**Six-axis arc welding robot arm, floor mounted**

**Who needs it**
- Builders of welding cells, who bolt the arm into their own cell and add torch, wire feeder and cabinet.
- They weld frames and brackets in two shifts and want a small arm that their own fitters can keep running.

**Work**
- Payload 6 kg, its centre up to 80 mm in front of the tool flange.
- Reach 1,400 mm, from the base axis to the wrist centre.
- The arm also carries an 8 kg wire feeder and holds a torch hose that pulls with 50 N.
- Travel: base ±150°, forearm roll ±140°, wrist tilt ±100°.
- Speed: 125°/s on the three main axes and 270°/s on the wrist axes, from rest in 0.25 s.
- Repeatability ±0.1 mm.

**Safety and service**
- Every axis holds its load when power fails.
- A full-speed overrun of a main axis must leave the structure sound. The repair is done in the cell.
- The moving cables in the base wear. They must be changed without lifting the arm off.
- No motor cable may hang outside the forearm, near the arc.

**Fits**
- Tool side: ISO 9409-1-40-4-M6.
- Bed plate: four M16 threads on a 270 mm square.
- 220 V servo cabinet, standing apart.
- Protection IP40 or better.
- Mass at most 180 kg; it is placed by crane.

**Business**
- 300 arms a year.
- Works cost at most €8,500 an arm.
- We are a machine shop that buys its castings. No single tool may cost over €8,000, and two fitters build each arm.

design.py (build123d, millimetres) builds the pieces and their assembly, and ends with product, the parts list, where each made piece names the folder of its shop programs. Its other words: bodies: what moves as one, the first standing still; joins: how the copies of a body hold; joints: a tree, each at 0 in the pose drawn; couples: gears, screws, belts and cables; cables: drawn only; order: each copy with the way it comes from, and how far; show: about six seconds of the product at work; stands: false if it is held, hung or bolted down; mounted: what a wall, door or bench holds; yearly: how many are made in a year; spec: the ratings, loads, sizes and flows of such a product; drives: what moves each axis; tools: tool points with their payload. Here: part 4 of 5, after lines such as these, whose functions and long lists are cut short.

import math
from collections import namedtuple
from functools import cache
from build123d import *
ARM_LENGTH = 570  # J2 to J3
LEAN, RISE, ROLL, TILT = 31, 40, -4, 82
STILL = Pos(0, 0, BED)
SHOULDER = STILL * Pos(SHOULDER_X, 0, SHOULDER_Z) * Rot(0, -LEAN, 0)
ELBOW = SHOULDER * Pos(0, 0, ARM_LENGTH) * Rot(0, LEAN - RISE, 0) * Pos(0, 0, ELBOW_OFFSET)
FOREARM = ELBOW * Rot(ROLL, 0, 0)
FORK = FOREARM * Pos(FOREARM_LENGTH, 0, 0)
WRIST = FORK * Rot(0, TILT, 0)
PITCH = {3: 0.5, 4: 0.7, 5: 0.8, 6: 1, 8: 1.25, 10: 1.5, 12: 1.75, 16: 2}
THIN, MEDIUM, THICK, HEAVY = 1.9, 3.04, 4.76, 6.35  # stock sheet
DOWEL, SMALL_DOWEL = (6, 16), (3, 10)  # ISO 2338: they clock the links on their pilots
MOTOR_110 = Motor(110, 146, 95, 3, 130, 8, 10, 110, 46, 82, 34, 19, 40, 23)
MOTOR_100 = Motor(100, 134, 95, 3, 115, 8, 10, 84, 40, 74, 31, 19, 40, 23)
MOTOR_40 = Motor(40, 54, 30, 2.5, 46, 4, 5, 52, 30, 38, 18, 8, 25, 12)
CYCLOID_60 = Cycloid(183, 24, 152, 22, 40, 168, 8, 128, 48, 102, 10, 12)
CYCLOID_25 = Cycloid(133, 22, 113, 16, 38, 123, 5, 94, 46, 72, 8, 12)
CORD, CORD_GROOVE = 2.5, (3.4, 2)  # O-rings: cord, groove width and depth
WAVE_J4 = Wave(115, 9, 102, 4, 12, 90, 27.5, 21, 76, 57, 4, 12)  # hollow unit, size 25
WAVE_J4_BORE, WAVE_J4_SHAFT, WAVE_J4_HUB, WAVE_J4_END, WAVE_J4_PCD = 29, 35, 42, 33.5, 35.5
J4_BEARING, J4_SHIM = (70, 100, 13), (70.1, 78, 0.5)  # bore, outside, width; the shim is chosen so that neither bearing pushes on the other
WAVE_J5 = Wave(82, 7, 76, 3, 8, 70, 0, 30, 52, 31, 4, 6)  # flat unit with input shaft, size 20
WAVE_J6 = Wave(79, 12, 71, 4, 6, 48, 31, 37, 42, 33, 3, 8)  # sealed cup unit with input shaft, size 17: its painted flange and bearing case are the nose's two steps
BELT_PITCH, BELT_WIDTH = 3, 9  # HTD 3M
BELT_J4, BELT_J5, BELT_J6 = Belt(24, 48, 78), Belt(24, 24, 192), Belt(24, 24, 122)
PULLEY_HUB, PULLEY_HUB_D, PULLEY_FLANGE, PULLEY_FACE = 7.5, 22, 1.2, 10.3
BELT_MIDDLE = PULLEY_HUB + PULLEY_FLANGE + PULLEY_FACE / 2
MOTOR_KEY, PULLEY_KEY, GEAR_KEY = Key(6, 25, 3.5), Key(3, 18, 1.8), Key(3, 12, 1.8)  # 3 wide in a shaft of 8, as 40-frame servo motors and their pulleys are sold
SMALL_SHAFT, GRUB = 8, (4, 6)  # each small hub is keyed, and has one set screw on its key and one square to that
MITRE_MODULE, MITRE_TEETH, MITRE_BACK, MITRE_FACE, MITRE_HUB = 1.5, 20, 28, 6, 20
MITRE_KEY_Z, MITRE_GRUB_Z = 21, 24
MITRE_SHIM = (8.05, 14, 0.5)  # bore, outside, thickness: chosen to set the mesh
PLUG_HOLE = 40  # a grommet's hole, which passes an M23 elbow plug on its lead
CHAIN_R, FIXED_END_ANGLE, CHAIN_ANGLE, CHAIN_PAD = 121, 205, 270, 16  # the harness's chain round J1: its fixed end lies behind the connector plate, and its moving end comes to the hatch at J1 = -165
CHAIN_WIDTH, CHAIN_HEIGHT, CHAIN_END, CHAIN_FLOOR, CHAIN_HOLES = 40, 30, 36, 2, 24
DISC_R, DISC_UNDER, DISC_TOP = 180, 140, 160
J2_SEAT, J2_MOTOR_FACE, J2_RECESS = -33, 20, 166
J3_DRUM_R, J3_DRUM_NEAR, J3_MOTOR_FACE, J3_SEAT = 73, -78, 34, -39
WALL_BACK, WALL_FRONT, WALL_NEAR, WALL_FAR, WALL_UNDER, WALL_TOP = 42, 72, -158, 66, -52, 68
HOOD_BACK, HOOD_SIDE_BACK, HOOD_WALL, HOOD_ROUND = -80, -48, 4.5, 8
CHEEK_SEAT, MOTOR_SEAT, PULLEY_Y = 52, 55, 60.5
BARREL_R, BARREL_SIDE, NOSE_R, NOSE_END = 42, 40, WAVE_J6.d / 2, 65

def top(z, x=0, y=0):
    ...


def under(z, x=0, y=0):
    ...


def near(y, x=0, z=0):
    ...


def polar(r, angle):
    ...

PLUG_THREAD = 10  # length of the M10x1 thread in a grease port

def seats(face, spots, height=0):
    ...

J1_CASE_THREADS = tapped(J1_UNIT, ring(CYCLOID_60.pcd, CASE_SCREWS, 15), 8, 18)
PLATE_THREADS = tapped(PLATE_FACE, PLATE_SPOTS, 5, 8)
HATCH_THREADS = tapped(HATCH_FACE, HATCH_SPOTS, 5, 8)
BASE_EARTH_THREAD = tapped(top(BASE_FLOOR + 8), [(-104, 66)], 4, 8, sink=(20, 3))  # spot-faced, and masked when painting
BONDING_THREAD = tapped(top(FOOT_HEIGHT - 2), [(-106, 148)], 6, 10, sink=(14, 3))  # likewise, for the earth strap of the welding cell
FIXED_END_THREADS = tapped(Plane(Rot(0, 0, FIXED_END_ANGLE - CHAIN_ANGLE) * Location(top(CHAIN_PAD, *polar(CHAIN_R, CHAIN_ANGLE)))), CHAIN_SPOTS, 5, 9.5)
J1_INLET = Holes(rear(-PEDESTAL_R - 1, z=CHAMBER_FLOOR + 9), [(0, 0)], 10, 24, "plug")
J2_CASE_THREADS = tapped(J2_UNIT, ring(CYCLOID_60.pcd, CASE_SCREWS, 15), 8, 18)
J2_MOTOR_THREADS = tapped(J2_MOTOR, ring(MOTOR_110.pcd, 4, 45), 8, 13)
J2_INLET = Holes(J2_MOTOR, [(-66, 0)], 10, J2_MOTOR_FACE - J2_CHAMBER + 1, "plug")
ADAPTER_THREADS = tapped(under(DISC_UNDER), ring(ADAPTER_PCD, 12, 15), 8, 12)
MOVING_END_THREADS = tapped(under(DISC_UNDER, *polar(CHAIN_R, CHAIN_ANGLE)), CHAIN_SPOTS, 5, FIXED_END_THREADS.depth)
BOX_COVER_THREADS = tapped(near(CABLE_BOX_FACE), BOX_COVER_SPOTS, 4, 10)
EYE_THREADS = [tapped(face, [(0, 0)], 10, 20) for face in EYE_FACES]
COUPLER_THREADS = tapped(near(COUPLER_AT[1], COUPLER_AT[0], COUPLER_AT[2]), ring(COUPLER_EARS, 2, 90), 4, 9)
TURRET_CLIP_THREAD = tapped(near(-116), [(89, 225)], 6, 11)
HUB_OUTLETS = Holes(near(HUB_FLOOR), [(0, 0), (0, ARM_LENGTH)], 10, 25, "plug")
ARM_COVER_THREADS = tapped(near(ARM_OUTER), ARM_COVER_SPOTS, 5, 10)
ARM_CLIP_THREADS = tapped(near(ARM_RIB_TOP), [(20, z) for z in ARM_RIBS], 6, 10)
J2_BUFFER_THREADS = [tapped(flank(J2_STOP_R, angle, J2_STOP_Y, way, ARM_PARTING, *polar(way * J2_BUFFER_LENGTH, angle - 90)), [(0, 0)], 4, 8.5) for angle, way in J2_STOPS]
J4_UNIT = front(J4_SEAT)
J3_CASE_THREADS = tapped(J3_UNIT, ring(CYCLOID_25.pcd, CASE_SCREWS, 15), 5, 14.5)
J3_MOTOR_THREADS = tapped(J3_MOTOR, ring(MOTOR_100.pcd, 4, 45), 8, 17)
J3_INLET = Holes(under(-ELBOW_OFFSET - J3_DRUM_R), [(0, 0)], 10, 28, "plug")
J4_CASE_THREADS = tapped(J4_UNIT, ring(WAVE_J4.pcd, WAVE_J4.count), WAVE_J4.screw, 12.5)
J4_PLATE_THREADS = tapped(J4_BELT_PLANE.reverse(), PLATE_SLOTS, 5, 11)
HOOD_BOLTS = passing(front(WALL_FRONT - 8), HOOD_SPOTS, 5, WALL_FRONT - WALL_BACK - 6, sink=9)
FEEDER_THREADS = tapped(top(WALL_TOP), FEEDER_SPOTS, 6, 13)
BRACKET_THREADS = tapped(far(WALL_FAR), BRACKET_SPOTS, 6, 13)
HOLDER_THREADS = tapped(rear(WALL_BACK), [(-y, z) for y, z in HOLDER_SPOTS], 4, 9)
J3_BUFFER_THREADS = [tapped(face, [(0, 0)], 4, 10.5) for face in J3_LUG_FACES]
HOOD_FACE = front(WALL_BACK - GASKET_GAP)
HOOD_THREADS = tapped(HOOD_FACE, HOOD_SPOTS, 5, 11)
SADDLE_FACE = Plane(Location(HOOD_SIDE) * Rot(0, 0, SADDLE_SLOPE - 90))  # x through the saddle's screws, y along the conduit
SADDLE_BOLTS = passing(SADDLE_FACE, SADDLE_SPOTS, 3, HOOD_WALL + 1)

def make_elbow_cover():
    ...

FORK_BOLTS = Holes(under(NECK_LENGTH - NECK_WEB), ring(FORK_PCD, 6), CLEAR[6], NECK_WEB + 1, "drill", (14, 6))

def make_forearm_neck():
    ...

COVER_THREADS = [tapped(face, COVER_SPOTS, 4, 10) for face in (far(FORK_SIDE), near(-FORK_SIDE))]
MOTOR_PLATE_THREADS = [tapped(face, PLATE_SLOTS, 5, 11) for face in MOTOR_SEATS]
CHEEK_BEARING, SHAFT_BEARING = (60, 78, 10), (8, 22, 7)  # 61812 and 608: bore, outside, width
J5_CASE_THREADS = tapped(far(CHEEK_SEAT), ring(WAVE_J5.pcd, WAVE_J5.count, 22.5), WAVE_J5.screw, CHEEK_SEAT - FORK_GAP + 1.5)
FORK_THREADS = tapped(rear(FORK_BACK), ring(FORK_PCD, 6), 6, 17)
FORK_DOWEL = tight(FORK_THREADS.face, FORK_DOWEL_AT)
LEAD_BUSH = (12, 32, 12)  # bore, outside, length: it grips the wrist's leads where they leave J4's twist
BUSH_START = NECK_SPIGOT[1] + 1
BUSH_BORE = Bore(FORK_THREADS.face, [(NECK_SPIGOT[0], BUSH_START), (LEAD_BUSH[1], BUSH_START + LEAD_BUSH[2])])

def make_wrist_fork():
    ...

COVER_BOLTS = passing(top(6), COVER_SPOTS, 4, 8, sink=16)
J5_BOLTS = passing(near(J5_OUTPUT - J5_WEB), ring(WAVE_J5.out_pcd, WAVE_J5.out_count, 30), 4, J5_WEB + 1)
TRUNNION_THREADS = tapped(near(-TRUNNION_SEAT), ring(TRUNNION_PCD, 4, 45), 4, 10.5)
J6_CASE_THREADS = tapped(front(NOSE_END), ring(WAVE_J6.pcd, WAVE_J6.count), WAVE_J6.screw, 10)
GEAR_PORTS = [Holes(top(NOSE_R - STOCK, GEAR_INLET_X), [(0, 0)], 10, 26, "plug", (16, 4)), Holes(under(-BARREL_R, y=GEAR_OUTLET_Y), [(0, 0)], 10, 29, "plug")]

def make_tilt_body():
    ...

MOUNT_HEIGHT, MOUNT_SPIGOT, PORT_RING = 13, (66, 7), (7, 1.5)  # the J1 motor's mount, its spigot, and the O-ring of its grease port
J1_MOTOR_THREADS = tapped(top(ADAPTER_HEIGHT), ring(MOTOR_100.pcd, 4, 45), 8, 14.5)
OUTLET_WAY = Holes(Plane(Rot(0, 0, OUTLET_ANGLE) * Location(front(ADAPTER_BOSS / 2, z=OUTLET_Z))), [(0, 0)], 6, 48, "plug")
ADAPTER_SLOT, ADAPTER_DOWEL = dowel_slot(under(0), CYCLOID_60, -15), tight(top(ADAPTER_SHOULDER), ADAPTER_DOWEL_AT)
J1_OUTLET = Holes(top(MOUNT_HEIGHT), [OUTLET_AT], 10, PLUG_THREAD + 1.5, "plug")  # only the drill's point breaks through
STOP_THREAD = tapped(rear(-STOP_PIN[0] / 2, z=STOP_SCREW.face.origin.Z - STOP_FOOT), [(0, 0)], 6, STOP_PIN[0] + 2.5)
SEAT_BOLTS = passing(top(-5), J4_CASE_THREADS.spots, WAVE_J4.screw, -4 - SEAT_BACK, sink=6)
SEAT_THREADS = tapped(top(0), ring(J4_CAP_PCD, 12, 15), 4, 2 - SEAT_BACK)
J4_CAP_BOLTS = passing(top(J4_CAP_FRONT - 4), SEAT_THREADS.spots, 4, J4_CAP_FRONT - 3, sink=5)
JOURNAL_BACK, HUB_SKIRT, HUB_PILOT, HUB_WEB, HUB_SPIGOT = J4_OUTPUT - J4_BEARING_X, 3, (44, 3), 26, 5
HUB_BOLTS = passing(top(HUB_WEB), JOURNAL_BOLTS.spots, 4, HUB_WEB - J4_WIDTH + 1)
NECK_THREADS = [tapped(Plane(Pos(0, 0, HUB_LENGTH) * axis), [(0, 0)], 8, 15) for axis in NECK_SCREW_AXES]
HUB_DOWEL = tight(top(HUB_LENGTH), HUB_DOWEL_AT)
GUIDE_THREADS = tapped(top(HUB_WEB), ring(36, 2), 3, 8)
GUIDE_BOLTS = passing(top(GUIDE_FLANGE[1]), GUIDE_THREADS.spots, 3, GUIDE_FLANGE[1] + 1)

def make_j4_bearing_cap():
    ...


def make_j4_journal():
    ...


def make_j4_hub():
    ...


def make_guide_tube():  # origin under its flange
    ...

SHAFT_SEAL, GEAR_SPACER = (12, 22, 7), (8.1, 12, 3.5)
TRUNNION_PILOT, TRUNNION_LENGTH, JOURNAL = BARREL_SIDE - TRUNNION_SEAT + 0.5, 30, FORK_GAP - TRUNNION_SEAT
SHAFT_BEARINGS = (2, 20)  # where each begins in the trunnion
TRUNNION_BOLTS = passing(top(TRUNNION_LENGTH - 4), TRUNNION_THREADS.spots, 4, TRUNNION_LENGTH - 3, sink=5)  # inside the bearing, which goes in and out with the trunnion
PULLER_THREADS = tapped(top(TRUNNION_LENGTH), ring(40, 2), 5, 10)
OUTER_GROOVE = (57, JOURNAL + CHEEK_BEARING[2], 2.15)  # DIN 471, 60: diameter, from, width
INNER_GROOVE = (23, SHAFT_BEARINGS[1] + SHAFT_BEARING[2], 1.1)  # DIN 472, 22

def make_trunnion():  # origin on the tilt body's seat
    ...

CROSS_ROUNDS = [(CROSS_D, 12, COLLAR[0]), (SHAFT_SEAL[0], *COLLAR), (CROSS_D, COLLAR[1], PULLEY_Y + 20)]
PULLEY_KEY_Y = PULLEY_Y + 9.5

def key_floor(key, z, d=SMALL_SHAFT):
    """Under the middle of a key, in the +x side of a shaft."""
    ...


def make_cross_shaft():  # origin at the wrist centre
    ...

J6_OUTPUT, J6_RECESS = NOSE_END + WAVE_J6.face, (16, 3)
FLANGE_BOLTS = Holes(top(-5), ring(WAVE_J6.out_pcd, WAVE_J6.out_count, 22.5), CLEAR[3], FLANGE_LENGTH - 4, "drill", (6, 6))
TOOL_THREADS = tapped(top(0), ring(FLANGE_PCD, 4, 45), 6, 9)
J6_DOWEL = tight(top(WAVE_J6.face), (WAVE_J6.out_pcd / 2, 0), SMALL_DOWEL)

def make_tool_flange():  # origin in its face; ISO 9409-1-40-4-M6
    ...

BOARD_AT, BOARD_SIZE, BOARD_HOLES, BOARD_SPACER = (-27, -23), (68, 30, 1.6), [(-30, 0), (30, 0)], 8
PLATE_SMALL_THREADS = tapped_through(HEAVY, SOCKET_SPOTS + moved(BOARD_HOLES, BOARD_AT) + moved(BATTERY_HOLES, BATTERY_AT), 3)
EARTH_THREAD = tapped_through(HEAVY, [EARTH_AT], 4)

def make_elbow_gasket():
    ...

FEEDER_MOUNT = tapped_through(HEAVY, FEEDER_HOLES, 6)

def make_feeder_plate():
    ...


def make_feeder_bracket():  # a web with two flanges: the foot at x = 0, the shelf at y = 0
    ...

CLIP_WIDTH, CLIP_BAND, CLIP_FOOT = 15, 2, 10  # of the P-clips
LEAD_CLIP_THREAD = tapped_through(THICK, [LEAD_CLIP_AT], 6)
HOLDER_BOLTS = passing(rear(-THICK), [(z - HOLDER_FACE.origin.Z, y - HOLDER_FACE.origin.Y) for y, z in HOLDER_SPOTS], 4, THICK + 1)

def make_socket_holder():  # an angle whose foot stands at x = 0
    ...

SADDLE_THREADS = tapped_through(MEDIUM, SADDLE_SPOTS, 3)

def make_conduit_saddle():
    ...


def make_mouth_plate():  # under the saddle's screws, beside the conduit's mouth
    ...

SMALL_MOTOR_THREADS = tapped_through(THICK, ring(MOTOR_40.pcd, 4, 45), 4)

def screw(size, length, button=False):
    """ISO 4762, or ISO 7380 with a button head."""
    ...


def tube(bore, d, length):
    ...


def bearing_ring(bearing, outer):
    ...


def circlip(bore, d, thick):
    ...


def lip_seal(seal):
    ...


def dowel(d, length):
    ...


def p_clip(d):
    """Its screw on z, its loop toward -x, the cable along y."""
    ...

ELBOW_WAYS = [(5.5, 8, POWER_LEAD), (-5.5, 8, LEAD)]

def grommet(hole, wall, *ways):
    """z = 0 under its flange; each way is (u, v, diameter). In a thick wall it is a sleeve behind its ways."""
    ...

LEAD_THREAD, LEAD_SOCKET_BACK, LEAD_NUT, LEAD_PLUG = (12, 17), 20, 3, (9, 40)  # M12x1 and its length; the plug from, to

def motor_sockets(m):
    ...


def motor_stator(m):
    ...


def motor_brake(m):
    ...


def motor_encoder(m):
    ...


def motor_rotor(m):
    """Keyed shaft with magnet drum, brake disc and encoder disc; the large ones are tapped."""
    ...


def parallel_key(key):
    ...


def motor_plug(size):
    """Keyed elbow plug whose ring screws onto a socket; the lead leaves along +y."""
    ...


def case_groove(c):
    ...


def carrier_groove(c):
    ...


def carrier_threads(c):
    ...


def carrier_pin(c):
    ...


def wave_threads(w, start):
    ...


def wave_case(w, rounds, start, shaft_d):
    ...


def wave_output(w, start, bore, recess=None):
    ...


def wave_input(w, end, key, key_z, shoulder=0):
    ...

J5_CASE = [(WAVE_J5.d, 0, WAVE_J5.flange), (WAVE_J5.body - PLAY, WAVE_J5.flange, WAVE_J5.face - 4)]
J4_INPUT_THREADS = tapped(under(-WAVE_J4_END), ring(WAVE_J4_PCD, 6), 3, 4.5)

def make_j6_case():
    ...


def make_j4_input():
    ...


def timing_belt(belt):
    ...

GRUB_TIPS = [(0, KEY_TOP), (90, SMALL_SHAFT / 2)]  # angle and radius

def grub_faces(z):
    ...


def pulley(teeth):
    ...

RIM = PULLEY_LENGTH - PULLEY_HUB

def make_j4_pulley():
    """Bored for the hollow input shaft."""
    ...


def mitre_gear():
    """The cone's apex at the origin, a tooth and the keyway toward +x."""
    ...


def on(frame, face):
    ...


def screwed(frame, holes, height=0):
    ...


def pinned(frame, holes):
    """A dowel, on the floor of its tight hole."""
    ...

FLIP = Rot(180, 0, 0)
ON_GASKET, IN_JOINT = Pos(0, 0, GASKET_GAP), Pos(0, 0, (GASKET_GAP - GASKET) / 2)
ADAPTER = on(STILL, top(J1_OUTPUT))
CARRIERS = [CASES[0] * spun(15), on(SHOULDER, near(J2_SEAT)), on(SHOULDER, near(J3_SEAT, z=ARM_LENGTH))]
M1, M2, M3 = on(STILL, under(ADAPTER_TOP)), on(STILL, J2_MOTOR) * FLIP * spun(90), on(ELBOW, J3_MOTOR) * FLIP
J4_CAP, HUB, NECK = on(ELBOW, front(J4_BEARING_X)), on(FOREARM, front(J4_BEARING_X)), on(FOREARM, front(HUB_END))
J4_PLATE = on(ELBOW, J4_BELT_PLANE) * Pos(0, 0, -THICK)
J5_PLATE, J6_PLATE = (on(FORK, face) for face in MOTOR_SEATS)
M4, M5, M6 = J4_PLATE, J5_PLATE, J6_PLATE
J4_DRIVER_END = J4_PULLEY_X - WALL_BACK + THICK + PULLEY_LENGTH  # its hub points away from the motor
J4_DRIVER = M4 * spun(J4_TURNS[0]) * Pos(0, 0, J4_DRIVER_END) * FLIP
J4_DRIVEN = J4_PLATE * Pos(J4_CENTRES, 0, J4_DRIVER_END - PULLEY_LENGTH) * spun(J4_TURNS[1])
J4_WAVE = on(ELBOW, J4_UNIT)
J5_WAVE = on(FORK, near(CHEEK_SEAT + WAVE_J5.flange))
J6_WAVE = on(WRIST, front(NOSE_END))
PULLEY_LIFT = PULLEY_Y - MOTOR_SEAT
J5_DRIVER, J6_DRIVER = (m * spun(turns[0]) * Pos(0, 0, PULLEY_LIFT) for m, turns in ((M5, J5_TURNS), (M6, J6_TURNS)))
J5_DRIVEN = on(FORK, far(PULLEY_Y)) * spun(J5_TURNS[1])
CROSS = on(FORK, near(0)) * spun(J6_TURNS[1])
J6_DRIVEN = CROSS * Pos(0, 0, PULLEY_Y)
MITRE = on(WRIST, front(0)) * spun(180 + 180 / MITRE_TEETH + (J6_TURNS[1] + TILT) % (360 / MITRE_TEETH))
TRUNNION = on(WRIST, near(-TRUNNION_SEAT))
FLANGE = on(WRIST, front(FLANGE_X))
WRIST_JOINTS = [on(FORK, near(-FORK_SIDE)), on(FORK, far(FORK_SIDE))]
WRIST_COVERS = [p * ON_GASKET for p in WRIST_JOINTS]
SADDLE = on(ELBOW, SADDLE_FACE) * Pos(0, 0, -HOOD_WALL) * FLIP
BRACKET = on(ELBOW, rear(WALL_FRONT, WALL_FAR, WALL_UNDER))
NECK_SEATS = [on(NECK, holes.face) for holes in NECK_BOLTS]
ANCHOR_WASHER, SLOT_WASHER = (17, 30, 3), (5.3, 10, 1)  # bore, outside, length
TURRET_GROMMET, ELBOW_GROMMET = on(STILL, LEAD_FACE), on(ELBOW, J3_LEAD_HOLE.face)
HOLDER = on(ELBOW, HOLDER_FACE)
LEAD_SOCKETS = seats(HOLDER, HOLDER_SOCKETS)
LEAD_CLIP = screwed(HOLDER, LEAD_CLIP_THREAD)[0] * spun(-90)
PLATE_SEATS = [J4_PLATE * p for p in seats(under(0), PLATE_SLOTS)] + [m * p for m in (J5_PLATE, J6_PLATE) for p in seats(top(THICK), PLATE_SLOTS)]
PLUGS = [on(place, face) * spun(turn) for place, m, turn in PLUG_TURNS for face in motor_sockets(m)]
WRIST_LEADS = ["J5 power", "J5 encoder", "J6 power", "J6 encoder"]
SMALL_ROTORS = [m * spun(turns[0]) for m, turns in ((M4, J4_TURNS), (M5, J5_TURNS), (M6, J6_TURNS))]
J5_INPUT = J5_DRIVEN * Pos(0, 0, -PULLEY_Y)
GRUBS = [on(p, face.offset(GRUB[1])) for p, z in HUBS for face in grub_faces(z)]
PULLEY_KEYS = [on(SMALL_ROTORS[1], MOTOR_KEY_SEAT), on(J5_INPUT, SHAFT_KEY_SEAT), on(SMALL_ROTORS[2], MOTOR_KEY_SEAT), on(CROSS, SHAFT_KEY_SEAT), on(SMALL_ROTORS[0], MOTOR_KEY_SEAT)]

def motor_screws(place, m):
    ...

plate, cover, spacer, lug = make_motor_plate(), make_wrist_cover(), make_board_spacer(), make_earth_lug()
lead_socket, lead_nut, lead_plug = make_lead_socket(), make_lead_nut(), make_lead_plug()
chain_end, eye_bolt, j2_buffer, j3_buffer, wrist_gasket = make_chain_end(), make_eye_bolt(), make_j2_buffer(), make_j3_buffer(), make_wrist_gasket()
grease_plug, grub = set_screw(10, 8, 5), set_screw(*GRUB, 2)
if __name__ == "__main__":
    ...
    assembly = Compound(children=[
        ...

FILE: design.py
        *[p * screw(4, 30) for p in screwed(J4_CAP, SEAT_BOLTS)],  # J4 case screw
        J4_CAP * bearing_ring(J4_BEARING, True),  # J4 bearing outer ring-1
        J4_CAP * make_j4_bearing_cap(),  # J4 bearing cap-1
        *[p * screw(4, 25) for p in screwed(J4_CAP, J4_CAP_BOLTS)],  # J4 cap screw
        J4_DRIVEN * Pos(0, 0, RIM + WAVE_J4_END) * make_j4_input(),  # J4 reducer input-1
        J4_DRIVEN * make_j4_pulley(),  # J4 pulley-1
        *[J4_DRIVEN * p * screw(3, 16) for p in seats(under(0), J4_INPUT_THREADS.spots)],  # J4 pulley screw
        M4 * motor_stator(MOTOR_40),  # J4 motor stator-1
        M4 * motor_brake(MOTOR_40),  # J4 motor brake-1
        M4 * motor_encoder(MOTOR_40),  # J4 motor encoder-1
        SMALL_ROTORS[0] * motor_rotor(MOTOR_40),  # J4 motor rotor-1
        J4_DRIVER * pulley(BELT_J4.driver),  # J4 motor pulley-1
        J4_PLATE * Pos(0, 0, J4_DRIVER_END - BELT_MIDDLE) * timing_belt(BELT_J4),  # J4 belt-1
        on(ELBOW, HOOD_FACE) * IN_JOINT * make_elbow_gasket(),  # Elbow gasket-1
        ELBOW * make_elbow_cover(),  # Elbow cover-1
        *[p * screw(5, 30) for p in screwed(ELBOW, HOOD_BOLTS)],  # Elbow cover screw
        SADDLE * make_conduit_saddle(),  # Conduit saddle-1
        on(ELBOW, SADDLE_FACE) * make_mouth_plate(),  # Mouth plate-1
        *[p * screw(3, 10, True) for p in screwed(ELBOW, SADDLE_BOLTS, THIN)],  # Saddle screw
        ELBOW_GROMMET * grommet(PLUG_HOLE, HOOD_WALL, *ELBOW_WAYS),  # Elbow grommet-1
        HOLDER * make_socket_holder(),  # Socket holder-1
        *[p * screw(4, 12) for p in screwed(HOLDER, HOLDER_BOLTS)],  # Holder screw
        LEAD_CLIP * p_clip(LEAD_BUSH[0]),  # Lead clip-1
        LEAD_SOCKETS[0] * lead_socket,  # J5 power socket-1
        LEAD_SOCKETS[1] * lead_socket,  # J5 encoder socket-1
        LEAD_SOCKETS[2] * lead_socket,  # J6 power socket-1
        LEAD_SOCKETS[3] * lead_socket,  # J6 encoder socket-1
        *[p * Pos(0, 0, THICK) * lead_nut for p in LEAD_SOCKETS],  # Lead socket nut
        LEAD_SOCKETS[0] * lead_plug,  # J5 power plug-1
        LEAD_SOCKETS[1] * lead_plug,  # J5 encoder plug-1
        LEAD_SOCKETS[2] * lead_plug,  # J6 power plug-1
        LEAD_SOCKETS[3] * lead_plug,  # J6 encoder plug-1
        on(ELBOW, top(WALL_TOP)) * make_feeder_plate(),  # Feeder plate-1
        *[p * screw(6, 16, True) for p in screwed(ELBOW, FEEDER_THREADS, HEAVY)],  # Feeder plate screw
        BRACKET * make_feeder_bracket(),  # Feeder bracket-1
        *[p * screw(6, 16) for p in screwed(ELBOW, BRACKET_THREADS, THICK)],  # Bracket screw

        on(FOREARM, J4_UNIT) * wave_output(WAVE_J4, 15, WAVE_J4_SHAFT),  # J4 reducer output-1
        HUB * make_j4_journal(),  # J4 journal-1
        HUB * Pos(0, 0, -J4_SHIM[2]) * tube(*J4_SHIM),  # J4 shim-1
        HUB * bearing_ring(J4_BEARING, False),  # J4 bearing inner ring-1
        HUB * make_j4_hub(),  # J4 hub-1
        *[p * screw(4, 35) for p in screwed(HUB, HUB_BOLTS)],  # Hub screw
        HUB * Pos(0, 0, HUB_WEB) * make_guide_tube(),  # Guide tube-1
        *[p * screw(3, 10) for p in screwed(HUB * Pos(0, 0, HUB_WEB), GUIDE_BOLTS)],  # Guide tube screw
        NECK * make_forearm_neck(),  # Forearm neck-1
        *[p * screw(8, 20) for p in NECK_SEATS],  # Neck screw
        FORK * make_wrist_fork(),  # Wrist fork-1
        on(FORK, BUSH_BORE.face.offset(-BUSH_START)) * FLIP * tube(*LEAD_BUSH),  # Lead bush-1
        *[p * screw(6, 35) for p in screwed(NECK, FORK_BOLTS)],  # Fork screw
        *[p * plate for p in (J4_PLATE, J5_PLATE, J6_PLATE)],  # Motor plate
        *[p * tube(*SLOT_WASHER) for p in PLATE_SEATS],  # Slot washer
        *[p * Pos(0, 0, SLOT_WASHER[2]) * screw(5, 14) for p in PLATE_SEATS],  # Motor plate screw
        *[p * screw(4, 10) for m in (M4, M5, M6) for p in motor_screws(m, MOTOR_40)],  # Small motor screw
        M5 * motor_stator(MOTOR_40),  # J5 motor stator-1
        M5 * motor_brake(MOTOR_40),  # J5 motor brake-1
        M5 * motor_encoder(MOTOR_40),  # J5 motor encoder-1
        SMALL_ROTORS[1] * motor_rotor(MOTOR_40),  # J5 motor rotor-1
        M6 * motor_stator(MOTOR_40),  # J6 motor stator-1
        M6 * motor_brake(MOTOR_40),  # J6 motor brake-1
        M6 * motor_encoder(MOTOR_40),  # J6 motor encoder-1
        SMALL_ROTORS[2] * motor_rotor(MOTOR_40),  # J6 motor rotor-1
        *[p * pulley(BELT_J5.driver) for p in (J5_DRIVER, J5_DRIVEN, J6_DRIVER, J6_DRIVEN)],  # Wrist pulley
        *[p * parallel_key(PULLEY_KEY) for p in PULLEY_KEYS],  # Pulley key
        *[p * grub for p in GRUBS],  # Set screw
        M5 * Pos(0, 0, PULLEY_LIFT + BELT_MIDDLE) * timing_belt(BELT_J5),  # J5 belt-1
        M6 * Pos(0, 0, PULLEY_LIFT + BELT_MIDDLE) * timing_belt(BELT_J6),  # J6 belt-1
        J5_WAVE * wave_case(WAVE_J5, J5_CASE, 22.5, 8),  # J5 reducer case-1
        *[p * screw(3, 16) for p in screwed(FORK, J5_CASE_THREADS, WAVE_J5.flange)],  # J5 case screw
        J5_INPUT * Pos(0, 0, CHEEK_SEAT + WAVE_J5.flange) * FLIP * wave_input(WAVE_J5, -21, PULLEY_KEY, CHEEK_SEAT + WAVE_J5.flange - PULLEY_KEY_Y),  # J5 reducer input-1
        *[p * IN_JOINT * wrist_gasket for p in WRIST_JOINTS],  # Wrist gasket
        *[p * cover for p in WRIST_COVERS],  # Wrist cover
        *[p * screw(4, 14) for side in WRIST_COVERS for p in screwed(side, COVER_BOLTS)],  # Wrist cover screw
        *[p * motor_plug(MOTOR_100.socket) for p in PLUGS[0:6:2]],  # Large power plug
        *[p * motor_plug(MOTOR_100.socket) for p in PLUGS[1:6:2]],  # Large encoder plug
        *[p * motor_plug(MOTOR_40.socket) for p in PLUGS[6::2]],  # Small power plug
        *[p * motor_plug(MOTOR_40.socket) for p in PLUGS[7::2]],  # Small encoder plug

        WRIST * make_tilt_body(),  # Tilt body-1
        *[screwed(WRIST, port, -0.5)[0] * grease_plug for port in GEAR_PORTS],  # Grease plug
        on(WRIST, near(CHEEK_SEAT + WAVE_J5.flange)) * wave_output(WAVE_J5, 30, 8),  # J5 reducer output-1
        *[p * screw(4, 14) for p in screwed(WRIST, J5_BOLTS)],  # J5 output screw
        TRUNNION * make_trunnion(),  # Trunnion-1
        *[p * screw(4, 35) for p in screwed(TRUNNION, TRUNNION_BOLTS)],  # Trunnion screw
        TRUNNION * Pos(0, 0, JOURNAL) * bearing_ring(CHEEK_BEARING, False),  # Cheek bearing inner ring-1
        TRUNNION * Pos(0, 0, JOURNAL) * bearing_ring(CHEEK_BEARING, True),  # Cheek bearing outer ring-1
        TRUNNION * Pos(0, 0, OUTER_GROOVE[1]) * circlip(OUTER_GROOVE[0], 66, 2),  # Trunnion circlip-1
        *[TRUNNION * Pos(0, 0, z) * bearing_ring(SHAFT_BEARING, False) for z in SHAFT_BEARINGS],  # Shaft bearing inner ring
        *[TRUNNION * Pos(0, 0, z) * bearing_ring(SHAFT_BEARING, True) for z in SHAFT_BEARINGS],  # Shaft bearing outer ring
        TRUNNION * Pos(0, 0, INNER_GROOVE[1]) * circlip(18, INNER_GROOVE[0], 1),  # Bore circlip-1
        CROSS * make_cross_shaft(),  # Cross shaft-1
        TRUNNION * Pos(0, 0, SHAFT_BEARINGS[1] - 2) * FLIP * lip_seal(SHAFT_SEAL),  # Shaft seal-1
        CROSS * Pos(0, 0, MITRE_BACK + MITRE_SHIM[2]) * tube(*GEAR_SPACER),  # Gear spacer-1
        *[p * Pos(0, 0, MITRE_BACK) * tube(*MITRE_SHIM) for p in (CROSS, MITRE)],  # Gear shim
        *[p * mitre_gear() for p in (CROSS, MITRE)],  # Mitre gear
        *[on(p, key_floor(GEAR_KEY, MITRE_KEY_Z)) * parallel_key(GEAR_KEY) for p in (CROSS, MITRE)],  # Gear key
        J6_WAVE * make_j6_case(),  # J6 reducer case-1
        *[p * screw(4, 20) for p in screwed(WRIST, J6_CASE_THREADS, WAVE_J6.flange)],  # J6 case screw
        MITRE * Pos(0, 0, NOSE_END) * wave_input(WAVE_J6, CROSS_ROUNDS[0][1] - NOSE_END, GEAR_KEY, MITRE_KEY_Z - NOSE_END, MITRE_BACK + MITRE_SHIM[2] - NOSE_END),  # J6 reducer input-1
        J6_WAVE * wave_output(WAVE_J6, 22.5, 8, J6_RECESS),  # J6 reducer output-1
        FLANGE * make_tool_flange(),  # Tool flange-1
        *[p * screw(3, 16) for p in screwed(FLANGE, FLANGE_BOLTS)],  # Flange screw

        *[pinned(p, carrier_pin(c)) * dowel(*DOWEL) for p, c in zip(CARRIERS, (CYCLOID_60, CYCLOID_60, CYCLOID_25))],  # Dowel
        *[pinned(p, holes) * dowel(*DOWEL) for p, holes in ((ADAPTER, ADAPTER_DOWEL), (HUB, HUB_DOWEL), (FORK, FORK_DOWEL))],  # Dowel
        pinned(J6_WAVE, J6_DOWEL) * dowel(*SMALL_DOWEL),  # Small dowel-1
    ])


# ================================================================ the product
def copies(name, last=1, first=1):
    return [f"{name}-{k}" for k in range(first, last + 1)]


def point(frame, x=0, y=0, z=0):
    return [round(v, 3) for v in (frame * Pos(x, y, z)).position]


def way(frame, x=0, y=0, z=1):
    return [round(v, 6) for v in ((frame * Pos(x, y, z)).position - frame.position).normalized()]


def thread(face, d, start, end, male=False, spot=(0, 0), pitch=None):
    return {"male": male, "d": d, "pitch": pitch or PITCH[d], "from": point(Location(face), *spot, start), "to": point(Location(face), *spot, end)}


def threads(*patterns):
    return [thread(h.face, h.d, 0, -PLUG_THREAD if h.kind == "plug" else -h.depth, spot=spot, pitch=1 if h.kind == "plug" else None) for h in patterns for spot in h.spots]


def made(name, material, finish, *patterns):
    return {name: {"folder": name.lower().replace(" ", "_"), "material": material, "finish": finish, **({"threads": threads(*patterns)} if patterns else {})}}


def bought(name, what, material, finish, grams, tapped_at=None, **more):
    return {name: {"bought": what, "material": material, "finish": finish, "grams": grams, **({"threads": tapped_at} if tapped_at else {}), **more}}


ORANGE, BLACK, STEEL, IRON, A356 = "#e2401a paint", "#17181a paint", "bright steel", "ductile iron", "aluminium A356"


def servo(axis, m, rating, grams):
    what = f"AC servo motor, {m.frame} frame, 220 V, {rating}, with 24 V spring brake of {0.48 if m is MOTOR_40 else 8} N m and 17-bit absolute encoder"
    power, signal = ([thread(face, m.socket, 0.1 * m.socket, 0.55 * m.socket, True, pitch=1)] for face in motor_sockets(m))
    return (bought(f"{axis} motor stator", what, "steel", BLACK, round(0.56 * grams)) | bought(f"{axis} motor brake", what, "steel", BLACK, round(0.2 * grams), power)
            | bought(f"{axis} motor encoder", what, "aluminium", BLACK, round(0.04 * grams), signal)
            | bought(f"{axis} motor rotor", what, "steel", STEEL, round(0.2 * grams), m is not MOTOR_40 and [thread(top(m.reach), 6, 0, -16)]))


def plug_thread(size):
    return [thread(Plane.XY, size, 0.1 * size, 0.6 * size, pitch=1)]


def grub_threads(z, hub):
    return [thread(face, GRUB[0], hub / 2 - r, 0) for face, (_, r) in zip(grub_faces(z), GRUB_TIPS)]


def cycloidal(axis, c, rating, grams):
    what = f"two-stage cycloidal reducer with main bearings and input gear, {c.d} across, {rating}"
    return (bought(f"{axis} reducer case", what, "alloy steel", "blackened steel", round(0.33 * grams)) | bought(f"{axis} input gear", what, "case-hardened steel", STEEL, 280)
            | bought(f"{axis} reducer carrier", what, "alloy steel", "grey steel", round(0.67 * grams), threads(carrier_threads(c))))


def strain_wave(axis, w, rating, grams, start, turning=0.25):
    """The output has that share of the unit's mass."""
    what = f"strain wave reducer with crossed roller output, {rating}"
    return (bought(f"{axis} reducer case", what, "alloy steel", ORANGE if w is WAVE_J6 else "grey steel", round((0.96 - turning) * grams))
            | bought(f"{axis} reducer output", what, "bearing steel", STEEL, round(turning * grams), threads(wave_threads(w, start)))
            | bought(f"{axis} reducer input", what, "alloy steel", STEEL, round((0.07 if w is WAVE_J4 else 0.03) * grams), w is WAVE_J4 and threads(J4_INPUT_THREADS)))


# Socket cap screws are class 12.9, button heads 10.9; they and the set screws go in with medium thread locker; the earth and bonding screws are zinc-plated, and go in dry.
# Plugs, the blanking screw, the large motors' flanges, both ends of the neck and the three seats that close the mitre gears' room have sealant. Neither locker, sealant nor grease is drawn
SCREWS = {  # name: standard, size, count
    "Anchor screw": ("ISO4762 M16x40", 4), "J1 case screw": ("ISO4762 M8x40", 12), "Connector plate screw": ("ISO7380 M5x12", 6), "Socket screw": ("ISO4762 M3x8", 8), "Board screw": ("ISO4762 M3x6", 2),
    "Battery screw": ("ISO4762 M3x6", 2), "Earth screw": ("ISO4762 M4x6", 2), "J1 carrier screw": ("ISO4762 M10x30", 12), "Adapter screw": ("ISO4762 M8x25", 12), "Chain end screw": ("ISO7380 M5x10", 4),
    "J1 gear screw": ("ISO4762 M6x30", 1), "J1 motor screw": ("ISO4762 M8x35", 4), "J2 case screw": ("ISO4762 M8x40", 12), "J2 gear screw": ("ISO4762 M6x65", 1), "J2 motor screw": ("ISO4762 M8x20", 4),
    "Turret cover screw": ("ISO7380 M4x10", 6), "Clip screw": ("ISO4762 M6x10", 4), "J2 carrier screw": ("ISO4762 M10x35", 12), "J3 carrier screw": ("ISO4762 M8x30", 12), "Arm cover screw": ("ISO7380 M5x10", 6),
    "J3 case screw": ("ISO4762 M5x35", 12), "J3 gear screw": ("ISO4762 M6x85", 1), "J3 motor screw": ("ISO4762 M8x25", 4), "J4 case screw": ("ISO4762 M4x30", 12), "J4 pulley screw": ("ISO4762 M3x16", 6),
    "Elbow cover screw": ("ISO4762 M5x30", 6), "Saddle screw": ("ISO7380 M3x10", 2), "Feeder plate screw": ("ISO7380 M6x16", 3), "Bracket screw": ("ISO4762 M6x16", 2), "Hub screw": ("ISO4762 M4x35", 12),
    "Guide tube screw": ("ISO4762 M3x10", 2), "Neck screw": ("ISO4762 M8x20", 4), "Fork screw": ("ISO4762 M6x35", 6), "Motor plate screw": ("ISO4762 M5x14", 6), "Small motor screw": ("ISO4762 M4x10", 12),
    "Set screw": ("ISO4026 M4x6", 14), "J5 case screw": ("ISO4762 M3x16", 8), "Wrist cover screw": ("ISO4762 M4x14", 16), "J5 output screw": ("ISO4762 M4x14", 6), "Trunnion screw": ("ISO4762 M4x35", 4),
    "J6 case screw": ("ISO4762 M4x20", 6), "Flange screw": ("ISO4762 M3x16", 8), "Holder screw": ("ISO4762 M4x12", 2), "Blanking screw": ("ISO4026 M6x6", 1),
    "Bonding screw": ("ISO4762 M6x8", 1), "Stop pin screw": ("ISO4762 M6x20", 1), "Hatch screw": ("ISO7380 M5x10", 6), "Harness socket screw": ("ISO4762 M4x10", 2), "J3 buffer screw": ("ISO7380 M4x12", 2),
    "J4 cap screw": ("ISO4762 M4x25", 12), "J2 buffer screw": ("ISO7380 M4x10", 2)}
SMALL = "150 W, 0.48 N m, 6000 rpm"
LEAD_KEYS = ["key M, 6 poles, 630 V 8 A", "key A, 8 poles, 30 V 2 A", "key M turned 90 degrees, 6 poles, 630 V 8 A", "key X, 8 poles, 48 V 0.5 A"]

# Power and encoder plugs, and the four of the socket holder, are separate items that differ in their keys; the keys are not drawn
pieces = (

    made("Base", IRON, ORANGE, J1_CASE_THREADS, PLATE_THREADS, HATCH_THREADS, BASE_EARTH_THREAD, BONDING_THREAD, FIXED_END_THREADS, J1_INLET)
    | made("Turret", IRON, ORANGE, J2_CASE_THREADS, J2_MOTOR_THREADS, J2_INLET, ADAPTER_THREADS, MOVING_END_THREADS, BOX_COVER_THREADS, *EYE_THREADS, COUPLER_THREADS, TURRET_CLIP_THREAD)
    | made("Upper arm", IRON, ORANGE, HUB_OUTLETS, ARM_COVER_THREADS, ARM_CLIP_THREADS, *J2_BUFFER_THREADS)
    | made("Elbow housing", A356, ORANGE, J3_CASE_THREADS, J3_MOTOR_THREADS, J3_INLET, J4_CASE_THREADS, J4_PLATE_THREADS, FEEDER_THREADS, BRACKET_THREADS, HOLDER_THREADS, *J3_BUFFER_THREADS)
    | made("Elbow cover", A356, ORANGE, HOOD_THREADS) | made("Forearm neck", A356, ORANGE) | made("Wrist cover", A356, ORANGE)
    | made("Wrist fork", A356, ORANGE, J5_CASE_THREADS, FORK_THREADS, *COVER_THREADS, *MOTOR_PLATE_THREADS) | made("Tilt body", A356, ORANGE, TRUNNION_THREADS, J6_CASE_THREADS, *GEAR_PORTS)
    | made("J1 adapter", "steel C45", "blackened steel", J1_MOTOR_THREADS, OUTLET_WAY) | made("J4 hub", "steel C45", ORANGE, *NECK_THREADS, GUIDE_THREADS) | made("Guide tube", "acetal (POM)", "white plastic")
    | made("Trunnion", "steel C45", "blackened steel", PULLER_THREADS) | made("Cross shaft", "alloy steel 42CrMo4", "blackened steel") | made("Tool flange", "steel C45", "blackened steel", TOOL_THREADS)
    | made("Connector plate", "mild steel S235", ORANGE, PLATE_SMALL_THREADS, EARTH_THREAD) | made("Turret cover", "mild steel S235", ORANGE) | made("Arm cover", "aluminium 5052-H32", ORANGE) | made("Lifting plate", "aluminium 5052-H32", "aluminium")
    | made("Feeder plate", "mild steel S235", ORANGE, FEEDER_MOUNT) | made("Feeder bracket", "mild steel S235", "dark grey paint") | made("Conduit saddle", "mild steel S235", "zinc steel", SADDLE_THREADS)
    | made("Motor plate", "mild steel S235", "zinc steel", SMALL_MOTOR_THREADS) | made("Socket holder", "mild steel S235", "zinc steel", LEAD_CLIP_THREAD) | made("Battery board", "FR4", "green plastic")
    | made("Chain shelf", "structural steel S355", "zinc steel") | made("Mouth plate", "mild steel S235", ORANGE)
    | made("J1 motor mount", "steel C45", "blackened steel", J1_OUTLET) | made("Stop pin", "mild steel S235", "blackened steel", STOP_THREAD) | made("J3 buffer", "aluminium 6063-T6", ORANGE)
    | made("J4 bearing seat", "aluminium 6061-T6", "aluminium", SEAT_THREADS) | made("J4 bearing cap", "aluminium 6061-T6", ORANGE) | made("J4 journal", "steel C45", "blackened steel")
    | made("Base hatch", "mild steel S235", ORANGE) | made("Conduit seal", "rubber NBR", "black rubber") | made("J2 buffer", "aluminium 6063-T6", ORANGE)
    | {name: entry for joint in ("Connector", "Hatch", "Turret", "Elbow", "Wrist") for name, entry in made(f"{joint} gasket", "rubber NBR", "black rubber").items()}
    | servo("J1", MOTOR_100, "1 kW, 3.18 N m, 5000 rpm", 4400) | servo("J2", MOTOR_110, "1.5 kW, 4.78 N m, 4500 rpm", 6200) | servo("J3", MOTOR_100, "1 kW, 3.18 N m, 5000 rpm", 4400)
    | servo("J4", MOTOR_40, SMALL, 720) | servo("J5", MOTOR_40, SMALL, 720) | servo("J6", MOTOR_40, SMALL, 720)
    | cycloidal("J1", CYCLOID_60, "121 to 1, 600 N m", 8700) | cycloidal("J2", CYCLOID_60, "161 to 1, 600 N m", 8700) | cycloidal("J3", CYCLOID_25, "126 to 1, 245 N m", 3800)
    | strain_wave("J4", WAVE_J4, "hollow, size 25, 50 to 1, 39 N m", 2000, 15) | strain_wave("J5", WAVE_J5, "flat, size 20, 100 to 1, 28 N m", 780, 30) | strain_wave("J6", WAVE_J6, "cup, size 17, 79 across, sealed, 50 to 1, 16 N m", 900, 22.5, 0.15)
    | {f"{axis} belt": {"bought": f"timing belt round-tooth 3 mm, 9 wide, endless, {BELT_PITCH * belt.teeth} long, {belt.teeth} teeth", "material": "rubber", "finish": "black rubber", "grams": round(0.06 * belt.teeth), "flexible": True}
       for axis, belt in (("J4", BELT_J4), ("J5", BELT_J5), ("J6", BELT_J6))}
    | bought("Wrist pulley", "timing pulley HTD 3M, 24 teeth, 9 mm belt, bore 8 with keyway", "aluminium 6061", "aluminium", 17, grub_threads(PULLEY_HUB / 2, PULLEY_HUB_D))
    | bought("J4 motor pulley", "timing pulley HTD 3M, 24 teeth, 9 mm belt, bore 8 with keyway", "aluminium 6061", "aluminium", 17, grub_threads(PULLEY_HUB / 2, PULLEY_HUB_D))
    | bought("J4 pulley", "timing pulley HTD 3M, 48 teeth, 9 mm belt, bore 29, six holes", "aluminium 6061", "aluminium", 34)
    | bought("Mitre gear", "mitre gear, module 1.5, 20 teeth, bore 8 with keyway, hardened and lapped", "case-hardened steel", "blackened steel", 42, grub_threads(MITRE_GRUB_Z, MITRE_HUB))
    | bought("Cheek bearing inner ring", "sealed ball bearing 61812, 60 x 78 x 10", "bearing steel", STEEL, 45) | bought("Cheek bearing outer ring", "sealed ball bearing 61812, 60 x 78 x 10", "bearing steel", STEEL, 60)
    | {name: entry for side, grams in (("inner", 150), ("outer", 200)) for name, entry in
       bought(f"J4 bearing {side} ring", "crossed roller bearing 70 x 100 x 13, split outer ring, 27.7 kN, sealed", "bearing steel", STEEL, grams).items()}
    | bought("J4 shim", "shim ring 70 x 78 x 0.5", "steel", STEEL, 4)
    | bought("Pulley key", "parallel key DIN6885 A 3 x 3 x 18", "steel C45", STEEL, 1.2) | bought("Gear key", "parallel key DIN6885 A 3 x 3 x 12", "steel C45", STEEL, 0.8)
    | {"Shaft bearing inner ring": {"bought": "BEARING 608"}, "Shaft bearing outer ring": {"bought": "BEARING 608"}, "Dowel": {"bought": "ISO2338 6x16"}, "Small dowel": {"bought": "ISO2338 3x10"}}
    | {"Anchor washer": {"bought": "ISO7089 M16", "finish": "blackened steel"}, "Slot washer": {"bought": "ISO7089 M5"}} | bought("Lock washer", "serrated lock washer DIN6798 A 4.3", "spring steel", "zinc steel", 0.2)
    | bought("Sealing ring", "flat sealing ring DIN 7603 6 x 10 x 1, copper, for M6", "copper", "copper", 0.4) | bought("Bonding washer", "serrated lock washer DIN6798 A 6.4", "spring steel", "zinc steel", 0.4)
    | bought("Trunnion circlip", "circlip DIN471 60 x 2", "spring steel", "blackened steel", 13, flexible=True) | bought("Bore circlip", "circlip DIN472 22 x 1", "spring steel", "blackened steel", 1, flexible=True)
    | bought("Input seal", "rotary shaft seal 35 x 52 x 7, type A, nbr", "rubber", "black rubber", 18)
    | {f"{size} {part} O-ring": {"bought": f"ORING {groove(c)[0]:g}x{CORD}"} for size, c in (("Large", CYCLOID_60), ("Small", CYCLOID_25)) for part, groove in (("case", case_groove), ("carrier", carrier_groove))}
    | {"Mount O-ring": {"bought": f"ORING {MOUNT_SPIGOT[0]}x{CORD}"}, "Port O-ring": {"bought": f"ORING {PORT_RING[0]}x{PORT_RING[1]}"}}
    | bought("Key", "parallel key DIN6885 A 6 x 6 x 25", "steel C45", STEEL, 7) | bought("Shaft seal", "rotary shaft seal 12 x 22 x 7, type A, nbr", "rubber", "black rubber", 4)
    | bought("Gear spacer", "ground steel spacer ring 8.1 x 12 x 3.5", "steel", STEEL, 1.7) | bought("Gear shim", "shim ring DIN 988 8 x 14 x 0.5", "steel", STEEL, 0.4)
    | bought("J1 wiper", "oiled felt wiper ring 298 x 306 x 4.6", "felt", "dark grey felt", 7)
    | bought("Chain end", "end bracket of a rotary cable chain 40 x 30, with tie comb", "PA6-GF30", "black plastic", 12)
    | bought("Grease plug", "taper screw plug DIN906 M10x1", "steel", "zinc steel", 4, [thread(Plane.XY, 10, 0, -8, True, pitch=1)])
    | bought("Eye bolt", "eye bolt DIN580 M10, 230 kg, steel C15E", "forged steel C15E", ORANGE, 103, [thread(Plane.XY, 10, 0, -17, True)])
    | bought("Conduit clip", "rubber-lined P-clip 36 x 15", "steel", "zinc steel", 22) | bought("Lead clip", "rubber-lined P-clip 12 x 15", "steel", "zinc steel", 8)
    | bought("Turret grommet", "slit four-way rubber grommet for a 40 mm hole in 7 mm", "rubber", "black rubber", 14) | bought("Elbow grommet", "slit two-way rubber grommet for a 40 mm hole in 4.5 mm", "rubber", "black rubber", 12)
    | bought("Harness grommet", "slit twelve-way rubber grommet for a 50 mm hole in 25.5 mm", "rubber", "black rubber", 26) | bought("Lead bush", "slit rubber cable bush 32 x 12 x 12", "rubber", "black rubber", 10)
    | bought("Power socket", "round flange socket MIL-DTL-5015, shell 32, 52 crimp pins, 500 V 13 A a pin, 39 A a phase on three pins, key N", "aluminium", "dark grey paint", 125)
    | bought("Signal socket", "round flange socket MIL-DTL-5015, shell 28, 37 crimp pins, 500 V 13 A, key W", "aluminium", "dark grey paint", 95)
    | bought("Harness socket", "connector frame with two keyed crimp sockets: 50 poles, 500 V 13 A, and 40 poles, 160 V 3 A", "PA6", "black plastic", 70)
    | bought("Harness power plug", "latching crimp plug, 50 poles, 500 V 13 A a pin, key X", "PA6", "black plastic", 45)
    | bought("Harness signal plug", "latching crimp plug, 40 poles, 160 V 3 A a pin, key Y", "PA6", "black plastic", 35)
    | {name: entry for lead, rating in zip(WRIST_LEADS, LEAD_KEYS) for name, entry in (
        bought(f"{lead} socket", f"panel socket M12x1, {rating}", "brass", "nickel", 14, [thread(Plane.XY, 12, 0, LEAD_THREAD[1], True, pitch=1)])
        | bought(f"{lead} plug", f"straight plug M12x1, {rating}", "zinc", "black plastic", 14, [thread(Plane.XY, 12, LEAD_PLUG[0], LEAD_THREAD[1] + 0.5, pitch=1)])).items()}
    | bought("Lead socket nut", "thin lock nut M12x1, 14 across", "brass", "nickel", 1.5, [thread(Plane.XY, 12, 0, LEAD_NUT, pitch=1)])
    | bought("Large power plug", "elbow power plug M23x1 for servo motors, 6 poles, 630 V 30 A", "zinc", BLACK, 90, plug_thread(MOTOR_100.socket))
    | bought("Large encoder plug", "elbow signal plug M23x1 for servo motors, 12 poles, 160 V 7 A", "zinc", BLACK, 90, plug_thread(MOTOR_100.socket))
    | bought("Small power plug", f"elbow plug M12x1 for servo motors, {LEAD_KEYS[0]}", "zinc", BLACK, 16, plug_thread(MOTOR_40.socket))
    | bought("Small encoder plug", f"elbow plug M12x1 for servo motors, {LEAD_KEYS[1]}", "zinc", BLACK, 16, plug_thread(MOTOR_40.socket))
    | bought("Battery", "encoder battery 3.6 V 2.4 Ah, primary cell ER14505 in a panel holder with screw cap, lead and plug", "ABS", "black plastic", 36) | bought("Earth lug", "ring terminal M4, 1.5 mm2", "copper", "tin", 1)
    | bought("Board spacer", "hexagon standoff M3 x 8, male and female", "brass", "brass", 2, [thread(Plane.XY, 3, 0, -5, True), thread(top(BOARD_SPACER), 3, 0, -6)])
    | {name: {"bought": standard, "finish": "zinc steel" if name in ("Earth screw", "Bonding screw") else "blackened steel"} for name, (standard, count) in SCREWS.items()})


def all_of(*names):
    return [copy for name in names for copy in copies(name, SCREWS[name][1] if name in SCREWS else 1)]


def motor_case(axis):
    return all_of(f"{axis} motor stator", f"{axis} motor brake", f"{axis} motor encoder")


def motor_plugs(size, last, first=1):
    return copies(f"{size} power plug", last, first) + copies(f"{size} encoder plug", last, first)


def hub_parts(k):
    """The key and the two set screws of a small hub: five pulleys, then the two mitre gears."""
    return [f"Pulley key-{k}" if k <= len(PULLEY_KEYS) else f"Gear key-{k - len(PULLEY_KEYS)}", *copies("Set screw", 2 * k, 2 * k - 1)]


HOLDER_PLUGS, HOLDER_PANEL = ([f"{lead} {half}-1" for lead in WRIST_LEADS] for half in ("plug", "socket"))
bodies = {
    "base": all_of("Base"),
    "turret": all_of("Turret", "J1 reducer carrier", "J1 adapter", "J1 carrier screw", "Adapter screw", "Blanking screw", "J1 motor screw", "J2 reducer case", "J2 case screw", "J2 motor screw", "Turret cover",
                     "Turret cover screw", "Turret grommet", "Harness grommet", "Conduit clip", "Large carrier O-ring") + motor_case("J1") + motor_case("J2") + copies("Input seal", 2) + motor_plugs("Large", 2)
    + all_of("Lifting plate", "J1 motor mount", "Mount O-ring", "Port O-ring", "J1 wiper", "Turret gasket", "Conduit seal", "Harness socket", "Harness socket screw", "Harness power plug", "Harness signal plug")
    + copies("Eye bolt", 3) + copies("Chain end screw", 4, 3) + ["Chain end-2", "Dowel-1", "Dowel-4", "Grease plug-2", "Grease plug-3", "Clip screw-2", "Large case O-ring-2"],
    "upper arm": all_of("Upper arm", "J2 reducer carrier", "J3 reducer carrier", "J2 carrier screw", "J3 carrier screw", "Arm cover", "Arm cover screw", "Small carrier O-ring", "J2 buffer screw")
    + copies("Grease plug", 5, 4) + copies("Conduit clip", 3, 2) + copies("Clip screw", 4, 3) + copies("J2 buffer", 2) + copies("Dowel", 3, 2) + ["Large carrier O-ring-2"],
    "elbow": all_of("Elbow housing", "J3 reducer case", "J3 case screw", "J3 motor screw", "J4 reducer case", "J4 case screw", "J4 belt", "Elbow cover", "Elbow cover screw", "Conduit saddle", "Saddle screw", "Elbow grommet",
                    "Feeder plate", "Feeder plate screw", "Feeder bracket", "Bracket screw", "Small case O-ring", "Motor plate", "Socket holder", "Holder screw", "Mouth plate") + motor_case("J3") + motor_case("J4")
    + copies("Motor plate screw", 2) + copies("Slot washer", 2) + HOLDER_PANEL + copies("Lead socket nut", 4) + HOLDER_PLUGS + copies("J3 buffer", 2)
    + all_of("J3 buffer screw", "J4 bearing seat", "J4 bearing outer ring", "J4 bearing cap", "J4 cap screw", "Elbow gasket", "Lead clip") + ["Clip screw-1"]
    + copies("Small motor screw", 4) + motor_plugs("Large", 3, 3) + motor_plugs("Small", 1) + ["Grease plug-6", "Input seal-3"],
    "forearm": all_of("Wrist fork", "J4 reducer output", "J4 hub", "Hub screw", "Guide tube", "Guide tube screw", "Forearm neck", "Neck screw", "Fork screw", "J5 belt", "J6 belt", "J5 reducer case", "J5 case screw",
                      "Wrist cover screw", "Cheek bearing outer ring", "Lead bush", "J4 journal", "J4 shim", "J4 bearing inner ring") + copies("Wrist gasket", 2) + motor_case("J5") + motor_case("J6")
    + copies("Wrist cover", 2) + copies("Motor plate", 3, 2) + copies("Motor plate screw", 6, 3) + copies("Slot washer", 6, 3) + copies("Small motor screw", 12, 5) + motor_plugs("Small", 3, 2) + copies("Dowel", 6, 5),
    "wrist": all_of("Tilt body", "J5 reducer output", "J5 output screw", "Trunnion", "Trunnion screw", "Cheek bearing inner ring", "Trunnion circlip", "Bore circlip", "J6 reducer case", "J6 case screw", "Shaft seal")
    + copies("Shaft bearing outer ring", 2) + copies("Grease plug", 8, 7),
    "flange": all_of("Tool flange", "J6 reducer output", "Flange screw", "Small dowel"),
    **{f"J{k} rotor": all_of(f"J{k} motor rotor", f"J{k} input gear", f"J{k} gear screw") + [f"Key-{k}", f"Sealing ring-{k}"] for k in (1, 2, 3)},
    "J4 input": all_of("J4 reducer input", "J4 pulley", "J4 pulley screw"),
    "J4 rotor": all_of("J4 motor rotor", "J4 motor pulley") + hub_parts(5),
    "J5 input": ["J5 reducer input-1", "Wrist pulley-2"] + hub_parts(2),
    "J5 rotor": ["J5 motor rotor-1", "Wrist pulley-1"] + hub_parts(1),
    "J6 input": ["J6 reducer input-1", "Mitre gear-2", "Gear shim-2"] + hub_parts(7),
    "cross shaft": ["Cross shaft-1", "Mitre gear-1", "Gear spacer-1", "Gear shim-1", "Wrist pulley-4"] + hub_parts(4) + hub_parts(6) + copies("Shaft bearing inner ring", 2),
    "J6 rotor": ["J6 motor rotor-1", "Wrist pulley-3"] + hub_parts(3)}


def hinge(name, parent, child, frame, axis=(0, 0, 1), limits=None, now=0):
    """limits are the controller's, from its own zero; now is the angle in which the joint stands."""
    return {"name": name, "type": "hinge", "on": parent, "moves": child, "at": point(frame), "axis": way(frame, *axis), **({"range": [limits[0] - now, limits[1] - now]} if limits else {})}


joints = [
    hinge("J1", "base", "turret", ADAPTER, limits=(-165, 165)),
    hinge("J2", "turret", "upper arm", SHOULDER * Pos(0, J2_SEAT, 0), (0, 1, 0), (-70, 95), -LEAN),
    hinge("J3", "upper arm", "elbow", SHOULDER * Pos(0, J3_SEAT, ARM_LENGTH), (0, 1, 0), (-80, 80), LEAN - RISE),
    hinge("J4", "elbow", "forearm", J4_WAVE, limits=(-155, 155), now=ROLL),
    hinge("J5", "forearm", "wrist", FORK, (0, 1, 0), (-120, 130), TILT),
    hinge("J6", "wrist", "flange", J6_WAVE, limits=(-360, 360)),
    hinge("J1 rotor", "turret", "J1 rotor", M1), hinge("J2 rotor", "turret", "J2 rotor", M2), hinge("J3 rotor", "elbow", "J3 rotor", M3),
    hinge("J4 input", "elbow", "J4 input", J4_WAVE), hinge("J4 rotor", "elbow", "J4 rotor", M4),
    hinge("J5 input", "forearm", "J5 input", J5_DRIVEN), hinge("J5 rotor", "forearm", "J5 rotor", M5),
    hinge("J6 input", "wrist", "J6 input", J6_WAVE), hinge("cross shaft", "wrist", "cross shaft", TRUNNION), hinge("J6 rotor", "forearm", "J6 rotor", M6)]

# The J1 motor rides on its reducer's carrier, so it makes one turn fewer than the reducer's ratio.
# The cross shaft tilts with the wrist, so the J6 motor also turns once with each turn of J5; its belt's couple leaves that share out
couples = [
    *({"follows": f"J{k} rotor", "drive": f"J{k}", "ratio": ratio, "between": [f"J{k} input gear-1", f"J{k} reducer carrier-1"], "unit": True} for k, ratio in ((1, -120), (2, -161), (3, 126))),
    *({"follows": f"J{k} input", "drive": f"J{k}", "ratio": -ratio, "between": [f"J{k} reducer input-1", f"J{k} reducer output-1"], "unit": True} for k, ratio in ((4, 50), (5, 100), (6, 50))),
    {"follows": "J4 rotor", "drive": "J4 input", "between": ["J4 motor pulley-1", "J4 pulley-1"], "belt": "J4 belt-1"},
    {"follows": "J5 rotor", "drive": "J5 input", "between": ["Wrist pulley-1", "Wrist pulley-2"], "belt": "J5 belt-1"},
    {"follows": "cross shaft", "drive": "J6 input", "ratio": -1, "between": ["Mitre gear-1", "Mitre gear-2"]},
    {"follows": "J6 rotor", "drive": "cross shaft", "between": ["Wrist pulley-3", "Wrist pulley-4"], "belt": "J6 belt-1"}]

# Rated and peak torque: the lesser of motor x ratio x efficiency (0.8 cycloidal, 0.7 strain wave) and the reducer's rating.
drives = [{"joint": f"J{k}", "by": [f"J{k} motor stator-1", f"J{k} motor rotor-1"], "rated": rated, "peak": peak, "speed": speed, "brake": True, **({"with": "J5"} if k == 6 else {})}
          for k, rated, peak, speed in ((1, 305, 915, 158), (2, 600, 1500, 143), (3, 245, 612, 228), (4, 33, 98, 342), (5, 28, 57, 300), (6, 16, 34, 504))]


# Electrics. The cabinet (220 V, three-phase, 16 A breaker) is left out; its two trunk cables end at the base's sockets.
#   Motor rail   310 V DC link, six servo drives, each with its overcurrent trip, through the power socket to each motor's power plug.
#                J2: 8 A rated, 24 A peak, spliced to three pins a phase (39 A). J1 and J3: 5.6 A and 17 A, two pins a phase (26 A). Their leads are 4 x 1.5 mm2, their plugs 30 A.
#                J4 to J6: 1.3 A and 4 A, one pin a phase, 4 x 0.34 mm2, plugs 8 A. With 12 brake cores, 6 motor earths and 2 earth wires, that takes 50 of the 52 pins.
#   Brake rail   24 V DC 5 A, fused, one relay output a brake, on two more cores of that motor's power lead: 0.7 A at J1 to J3, 0.3 A at J4 to J6.
#   Encoder rail 5 V DC 2 A with one RS-485 pair an encoder, from its drive through the signal socket and its signal lead to the encoder's plug.
#   Backup rail  3.6 V 0.3 mA from the battery, through the battery board's resistor and diode and six twin leads to the signal socket, and on in the signal leads.
#                The cell is changed from outside, with the cabinet on.
#   Earth        from the power socket, by wires of 1.5 mm2 on pins of their own, to bare seats in the base and on the connector plate; and to each motor's case, which earths
#                turret, elbow and forearm. The upper arm holds only sheathed leads. The bonding screw on the foot takes the cell's earth strap.
#   Stop circuit The stop buttons of cabinet and pendant open a two-channel safety relay, which cuts the motor rail and the brake rail: all six brakes close.
# The leads have polyurethane sheaths and are made for robots, to lie still at a radius of three diameters, flex at five and twist 180 degrees a metre.
# They are three harnesses, each finished and tested on the bench:
#   Base harness  from the connector plate through the chain and up through the slit grommet, to two plugs in the cable box. It goes in, and is changed, with J1 together:
#                 the chain is fed in at the connector box and clipped to its fixed end there, and to its moving end through the hatch.
#   Arm harness   from the socket in the cable box to the motors of J1 to J4 and the four sockets in the elbow. Its plugs pass the grommets' holes and the conduit's mouth.
#   Wrist harness from those sockets to J5 and J6; its plugs pass the guide tube one at a time. Between the clip in the elbow and the bush in the fork lie 0.86 m of each lead, heat-set into a coil.
#                 J4's 155 degrees only wind this between radii of 25 and 31, and neither twist nor pull reaches a plug.
LOOP_LOW, LOOP_HIGH, LOOP_TURN = CHAIN_PAD + CHAIN_FLOOR + CHAIN_HEIGHT / 2, DISC_UNDER - CHAIN_FLOOR - CHAIN_HEIGHT / 2, 368
LOOP_BEND, RISE_BEND = (LOOP_HIGH - LOOP_LOW) / 2, 36


def via(body, frame, *stations):
    """Stations of a route, each a place and a heading in that frame."""
    return [(body, Vector(point(frame, *at)), Vector(way(frame, *heading))) for at, heading in stations]


def round_j1(body, sense, *stations, r=CHAIN_R):
    return via(body, STILL, *(((*polar(r, angle), z), (*polar(sense, angle + 90), 0)) for angle, z in stations))


def along_chain(length):
    return math.degrees(length / CHAIN_R)


def chain_bend(body, sense, start, z, radius, *angles):
    """Stations of a bend that rises from a level run round J1."""
    bend = [(start + sense * along_chain(radius * sin), z + radius * (1 - cos), cos, sin) for cos, sin in (polar(1, angle) for angle in angles)]
    return via(body, STILL, *(((*polar(CHAIN_R, at), high), (*polar(sense * cos, at + 90), sin)) for at, high, cos, sin in bend))


def strand(route, u, v):
    """One lead of a bundle, beside the route and without twist."""
    side, last, out = Plane((0, 0, 0), z_dir=route[0][2]).x_dir, route[0][2], []
    for body, at, heading in route:
        side, last = side - (last + heading) * (side.dot(heading) / (1 + last.dot(heading))), heading
        out.append((body, at + side * u + heading.cross(side) * v, heading))
    return out


def cable(d, route, finish="black rubber"):
    return {"d": d, "finish": finish, "through": [[body, [round(v, 2) for v in at], [round(v, 4) for v in heading]] for body, at, heading in route]}


def through_clip(body, clip, d, *along, sense=1):
    return via(body, clip, *(((-d / 2 - CLIP_FOOT, y, d / 2 + CLIP_BAND + 0.1), (0, sense, 0)) for y in along))


UP, ALONG, ACROSS = (0, 0, 1), (1, 0, 0), (0, 1, 0)
CHAIN_START, CHAIN_TAIL = (CHAIN_ANGLE + side * along_chain(CHAIN_END / 2) for side in (1, -1))
FIXED_START, FIXED_TAIL = (FIXED_END_ANGLE + side * along_chain(CHAIN_END / 2) for side in (1, -1))
CHAIN = (round_j1("base", 1, *((angle, LOOP_LOW) for angle in (FIXED_START, 265, 320))) + chain_bend("base", 1, LOOP_TURN, LOOP_LOW, LOOP_BEND, 0, 45, 90, 135)
         + round_j1("turret", -1, (LOOP_TURN, LOOP_HIGH), (320, LOOP_HIGH), (CHAIN_START, LOOP_HIGH)))  # the rolling loop that takes up J1's turn
BASE_ROUTE = round_j1("base", 1, (FIXED_TAIL, LOOP_LOW)) + CHAIN + chain_bend("turret", -1, CHAIN_TAIL, LOOP_HIGH, RISE_BEND, 0, 45)
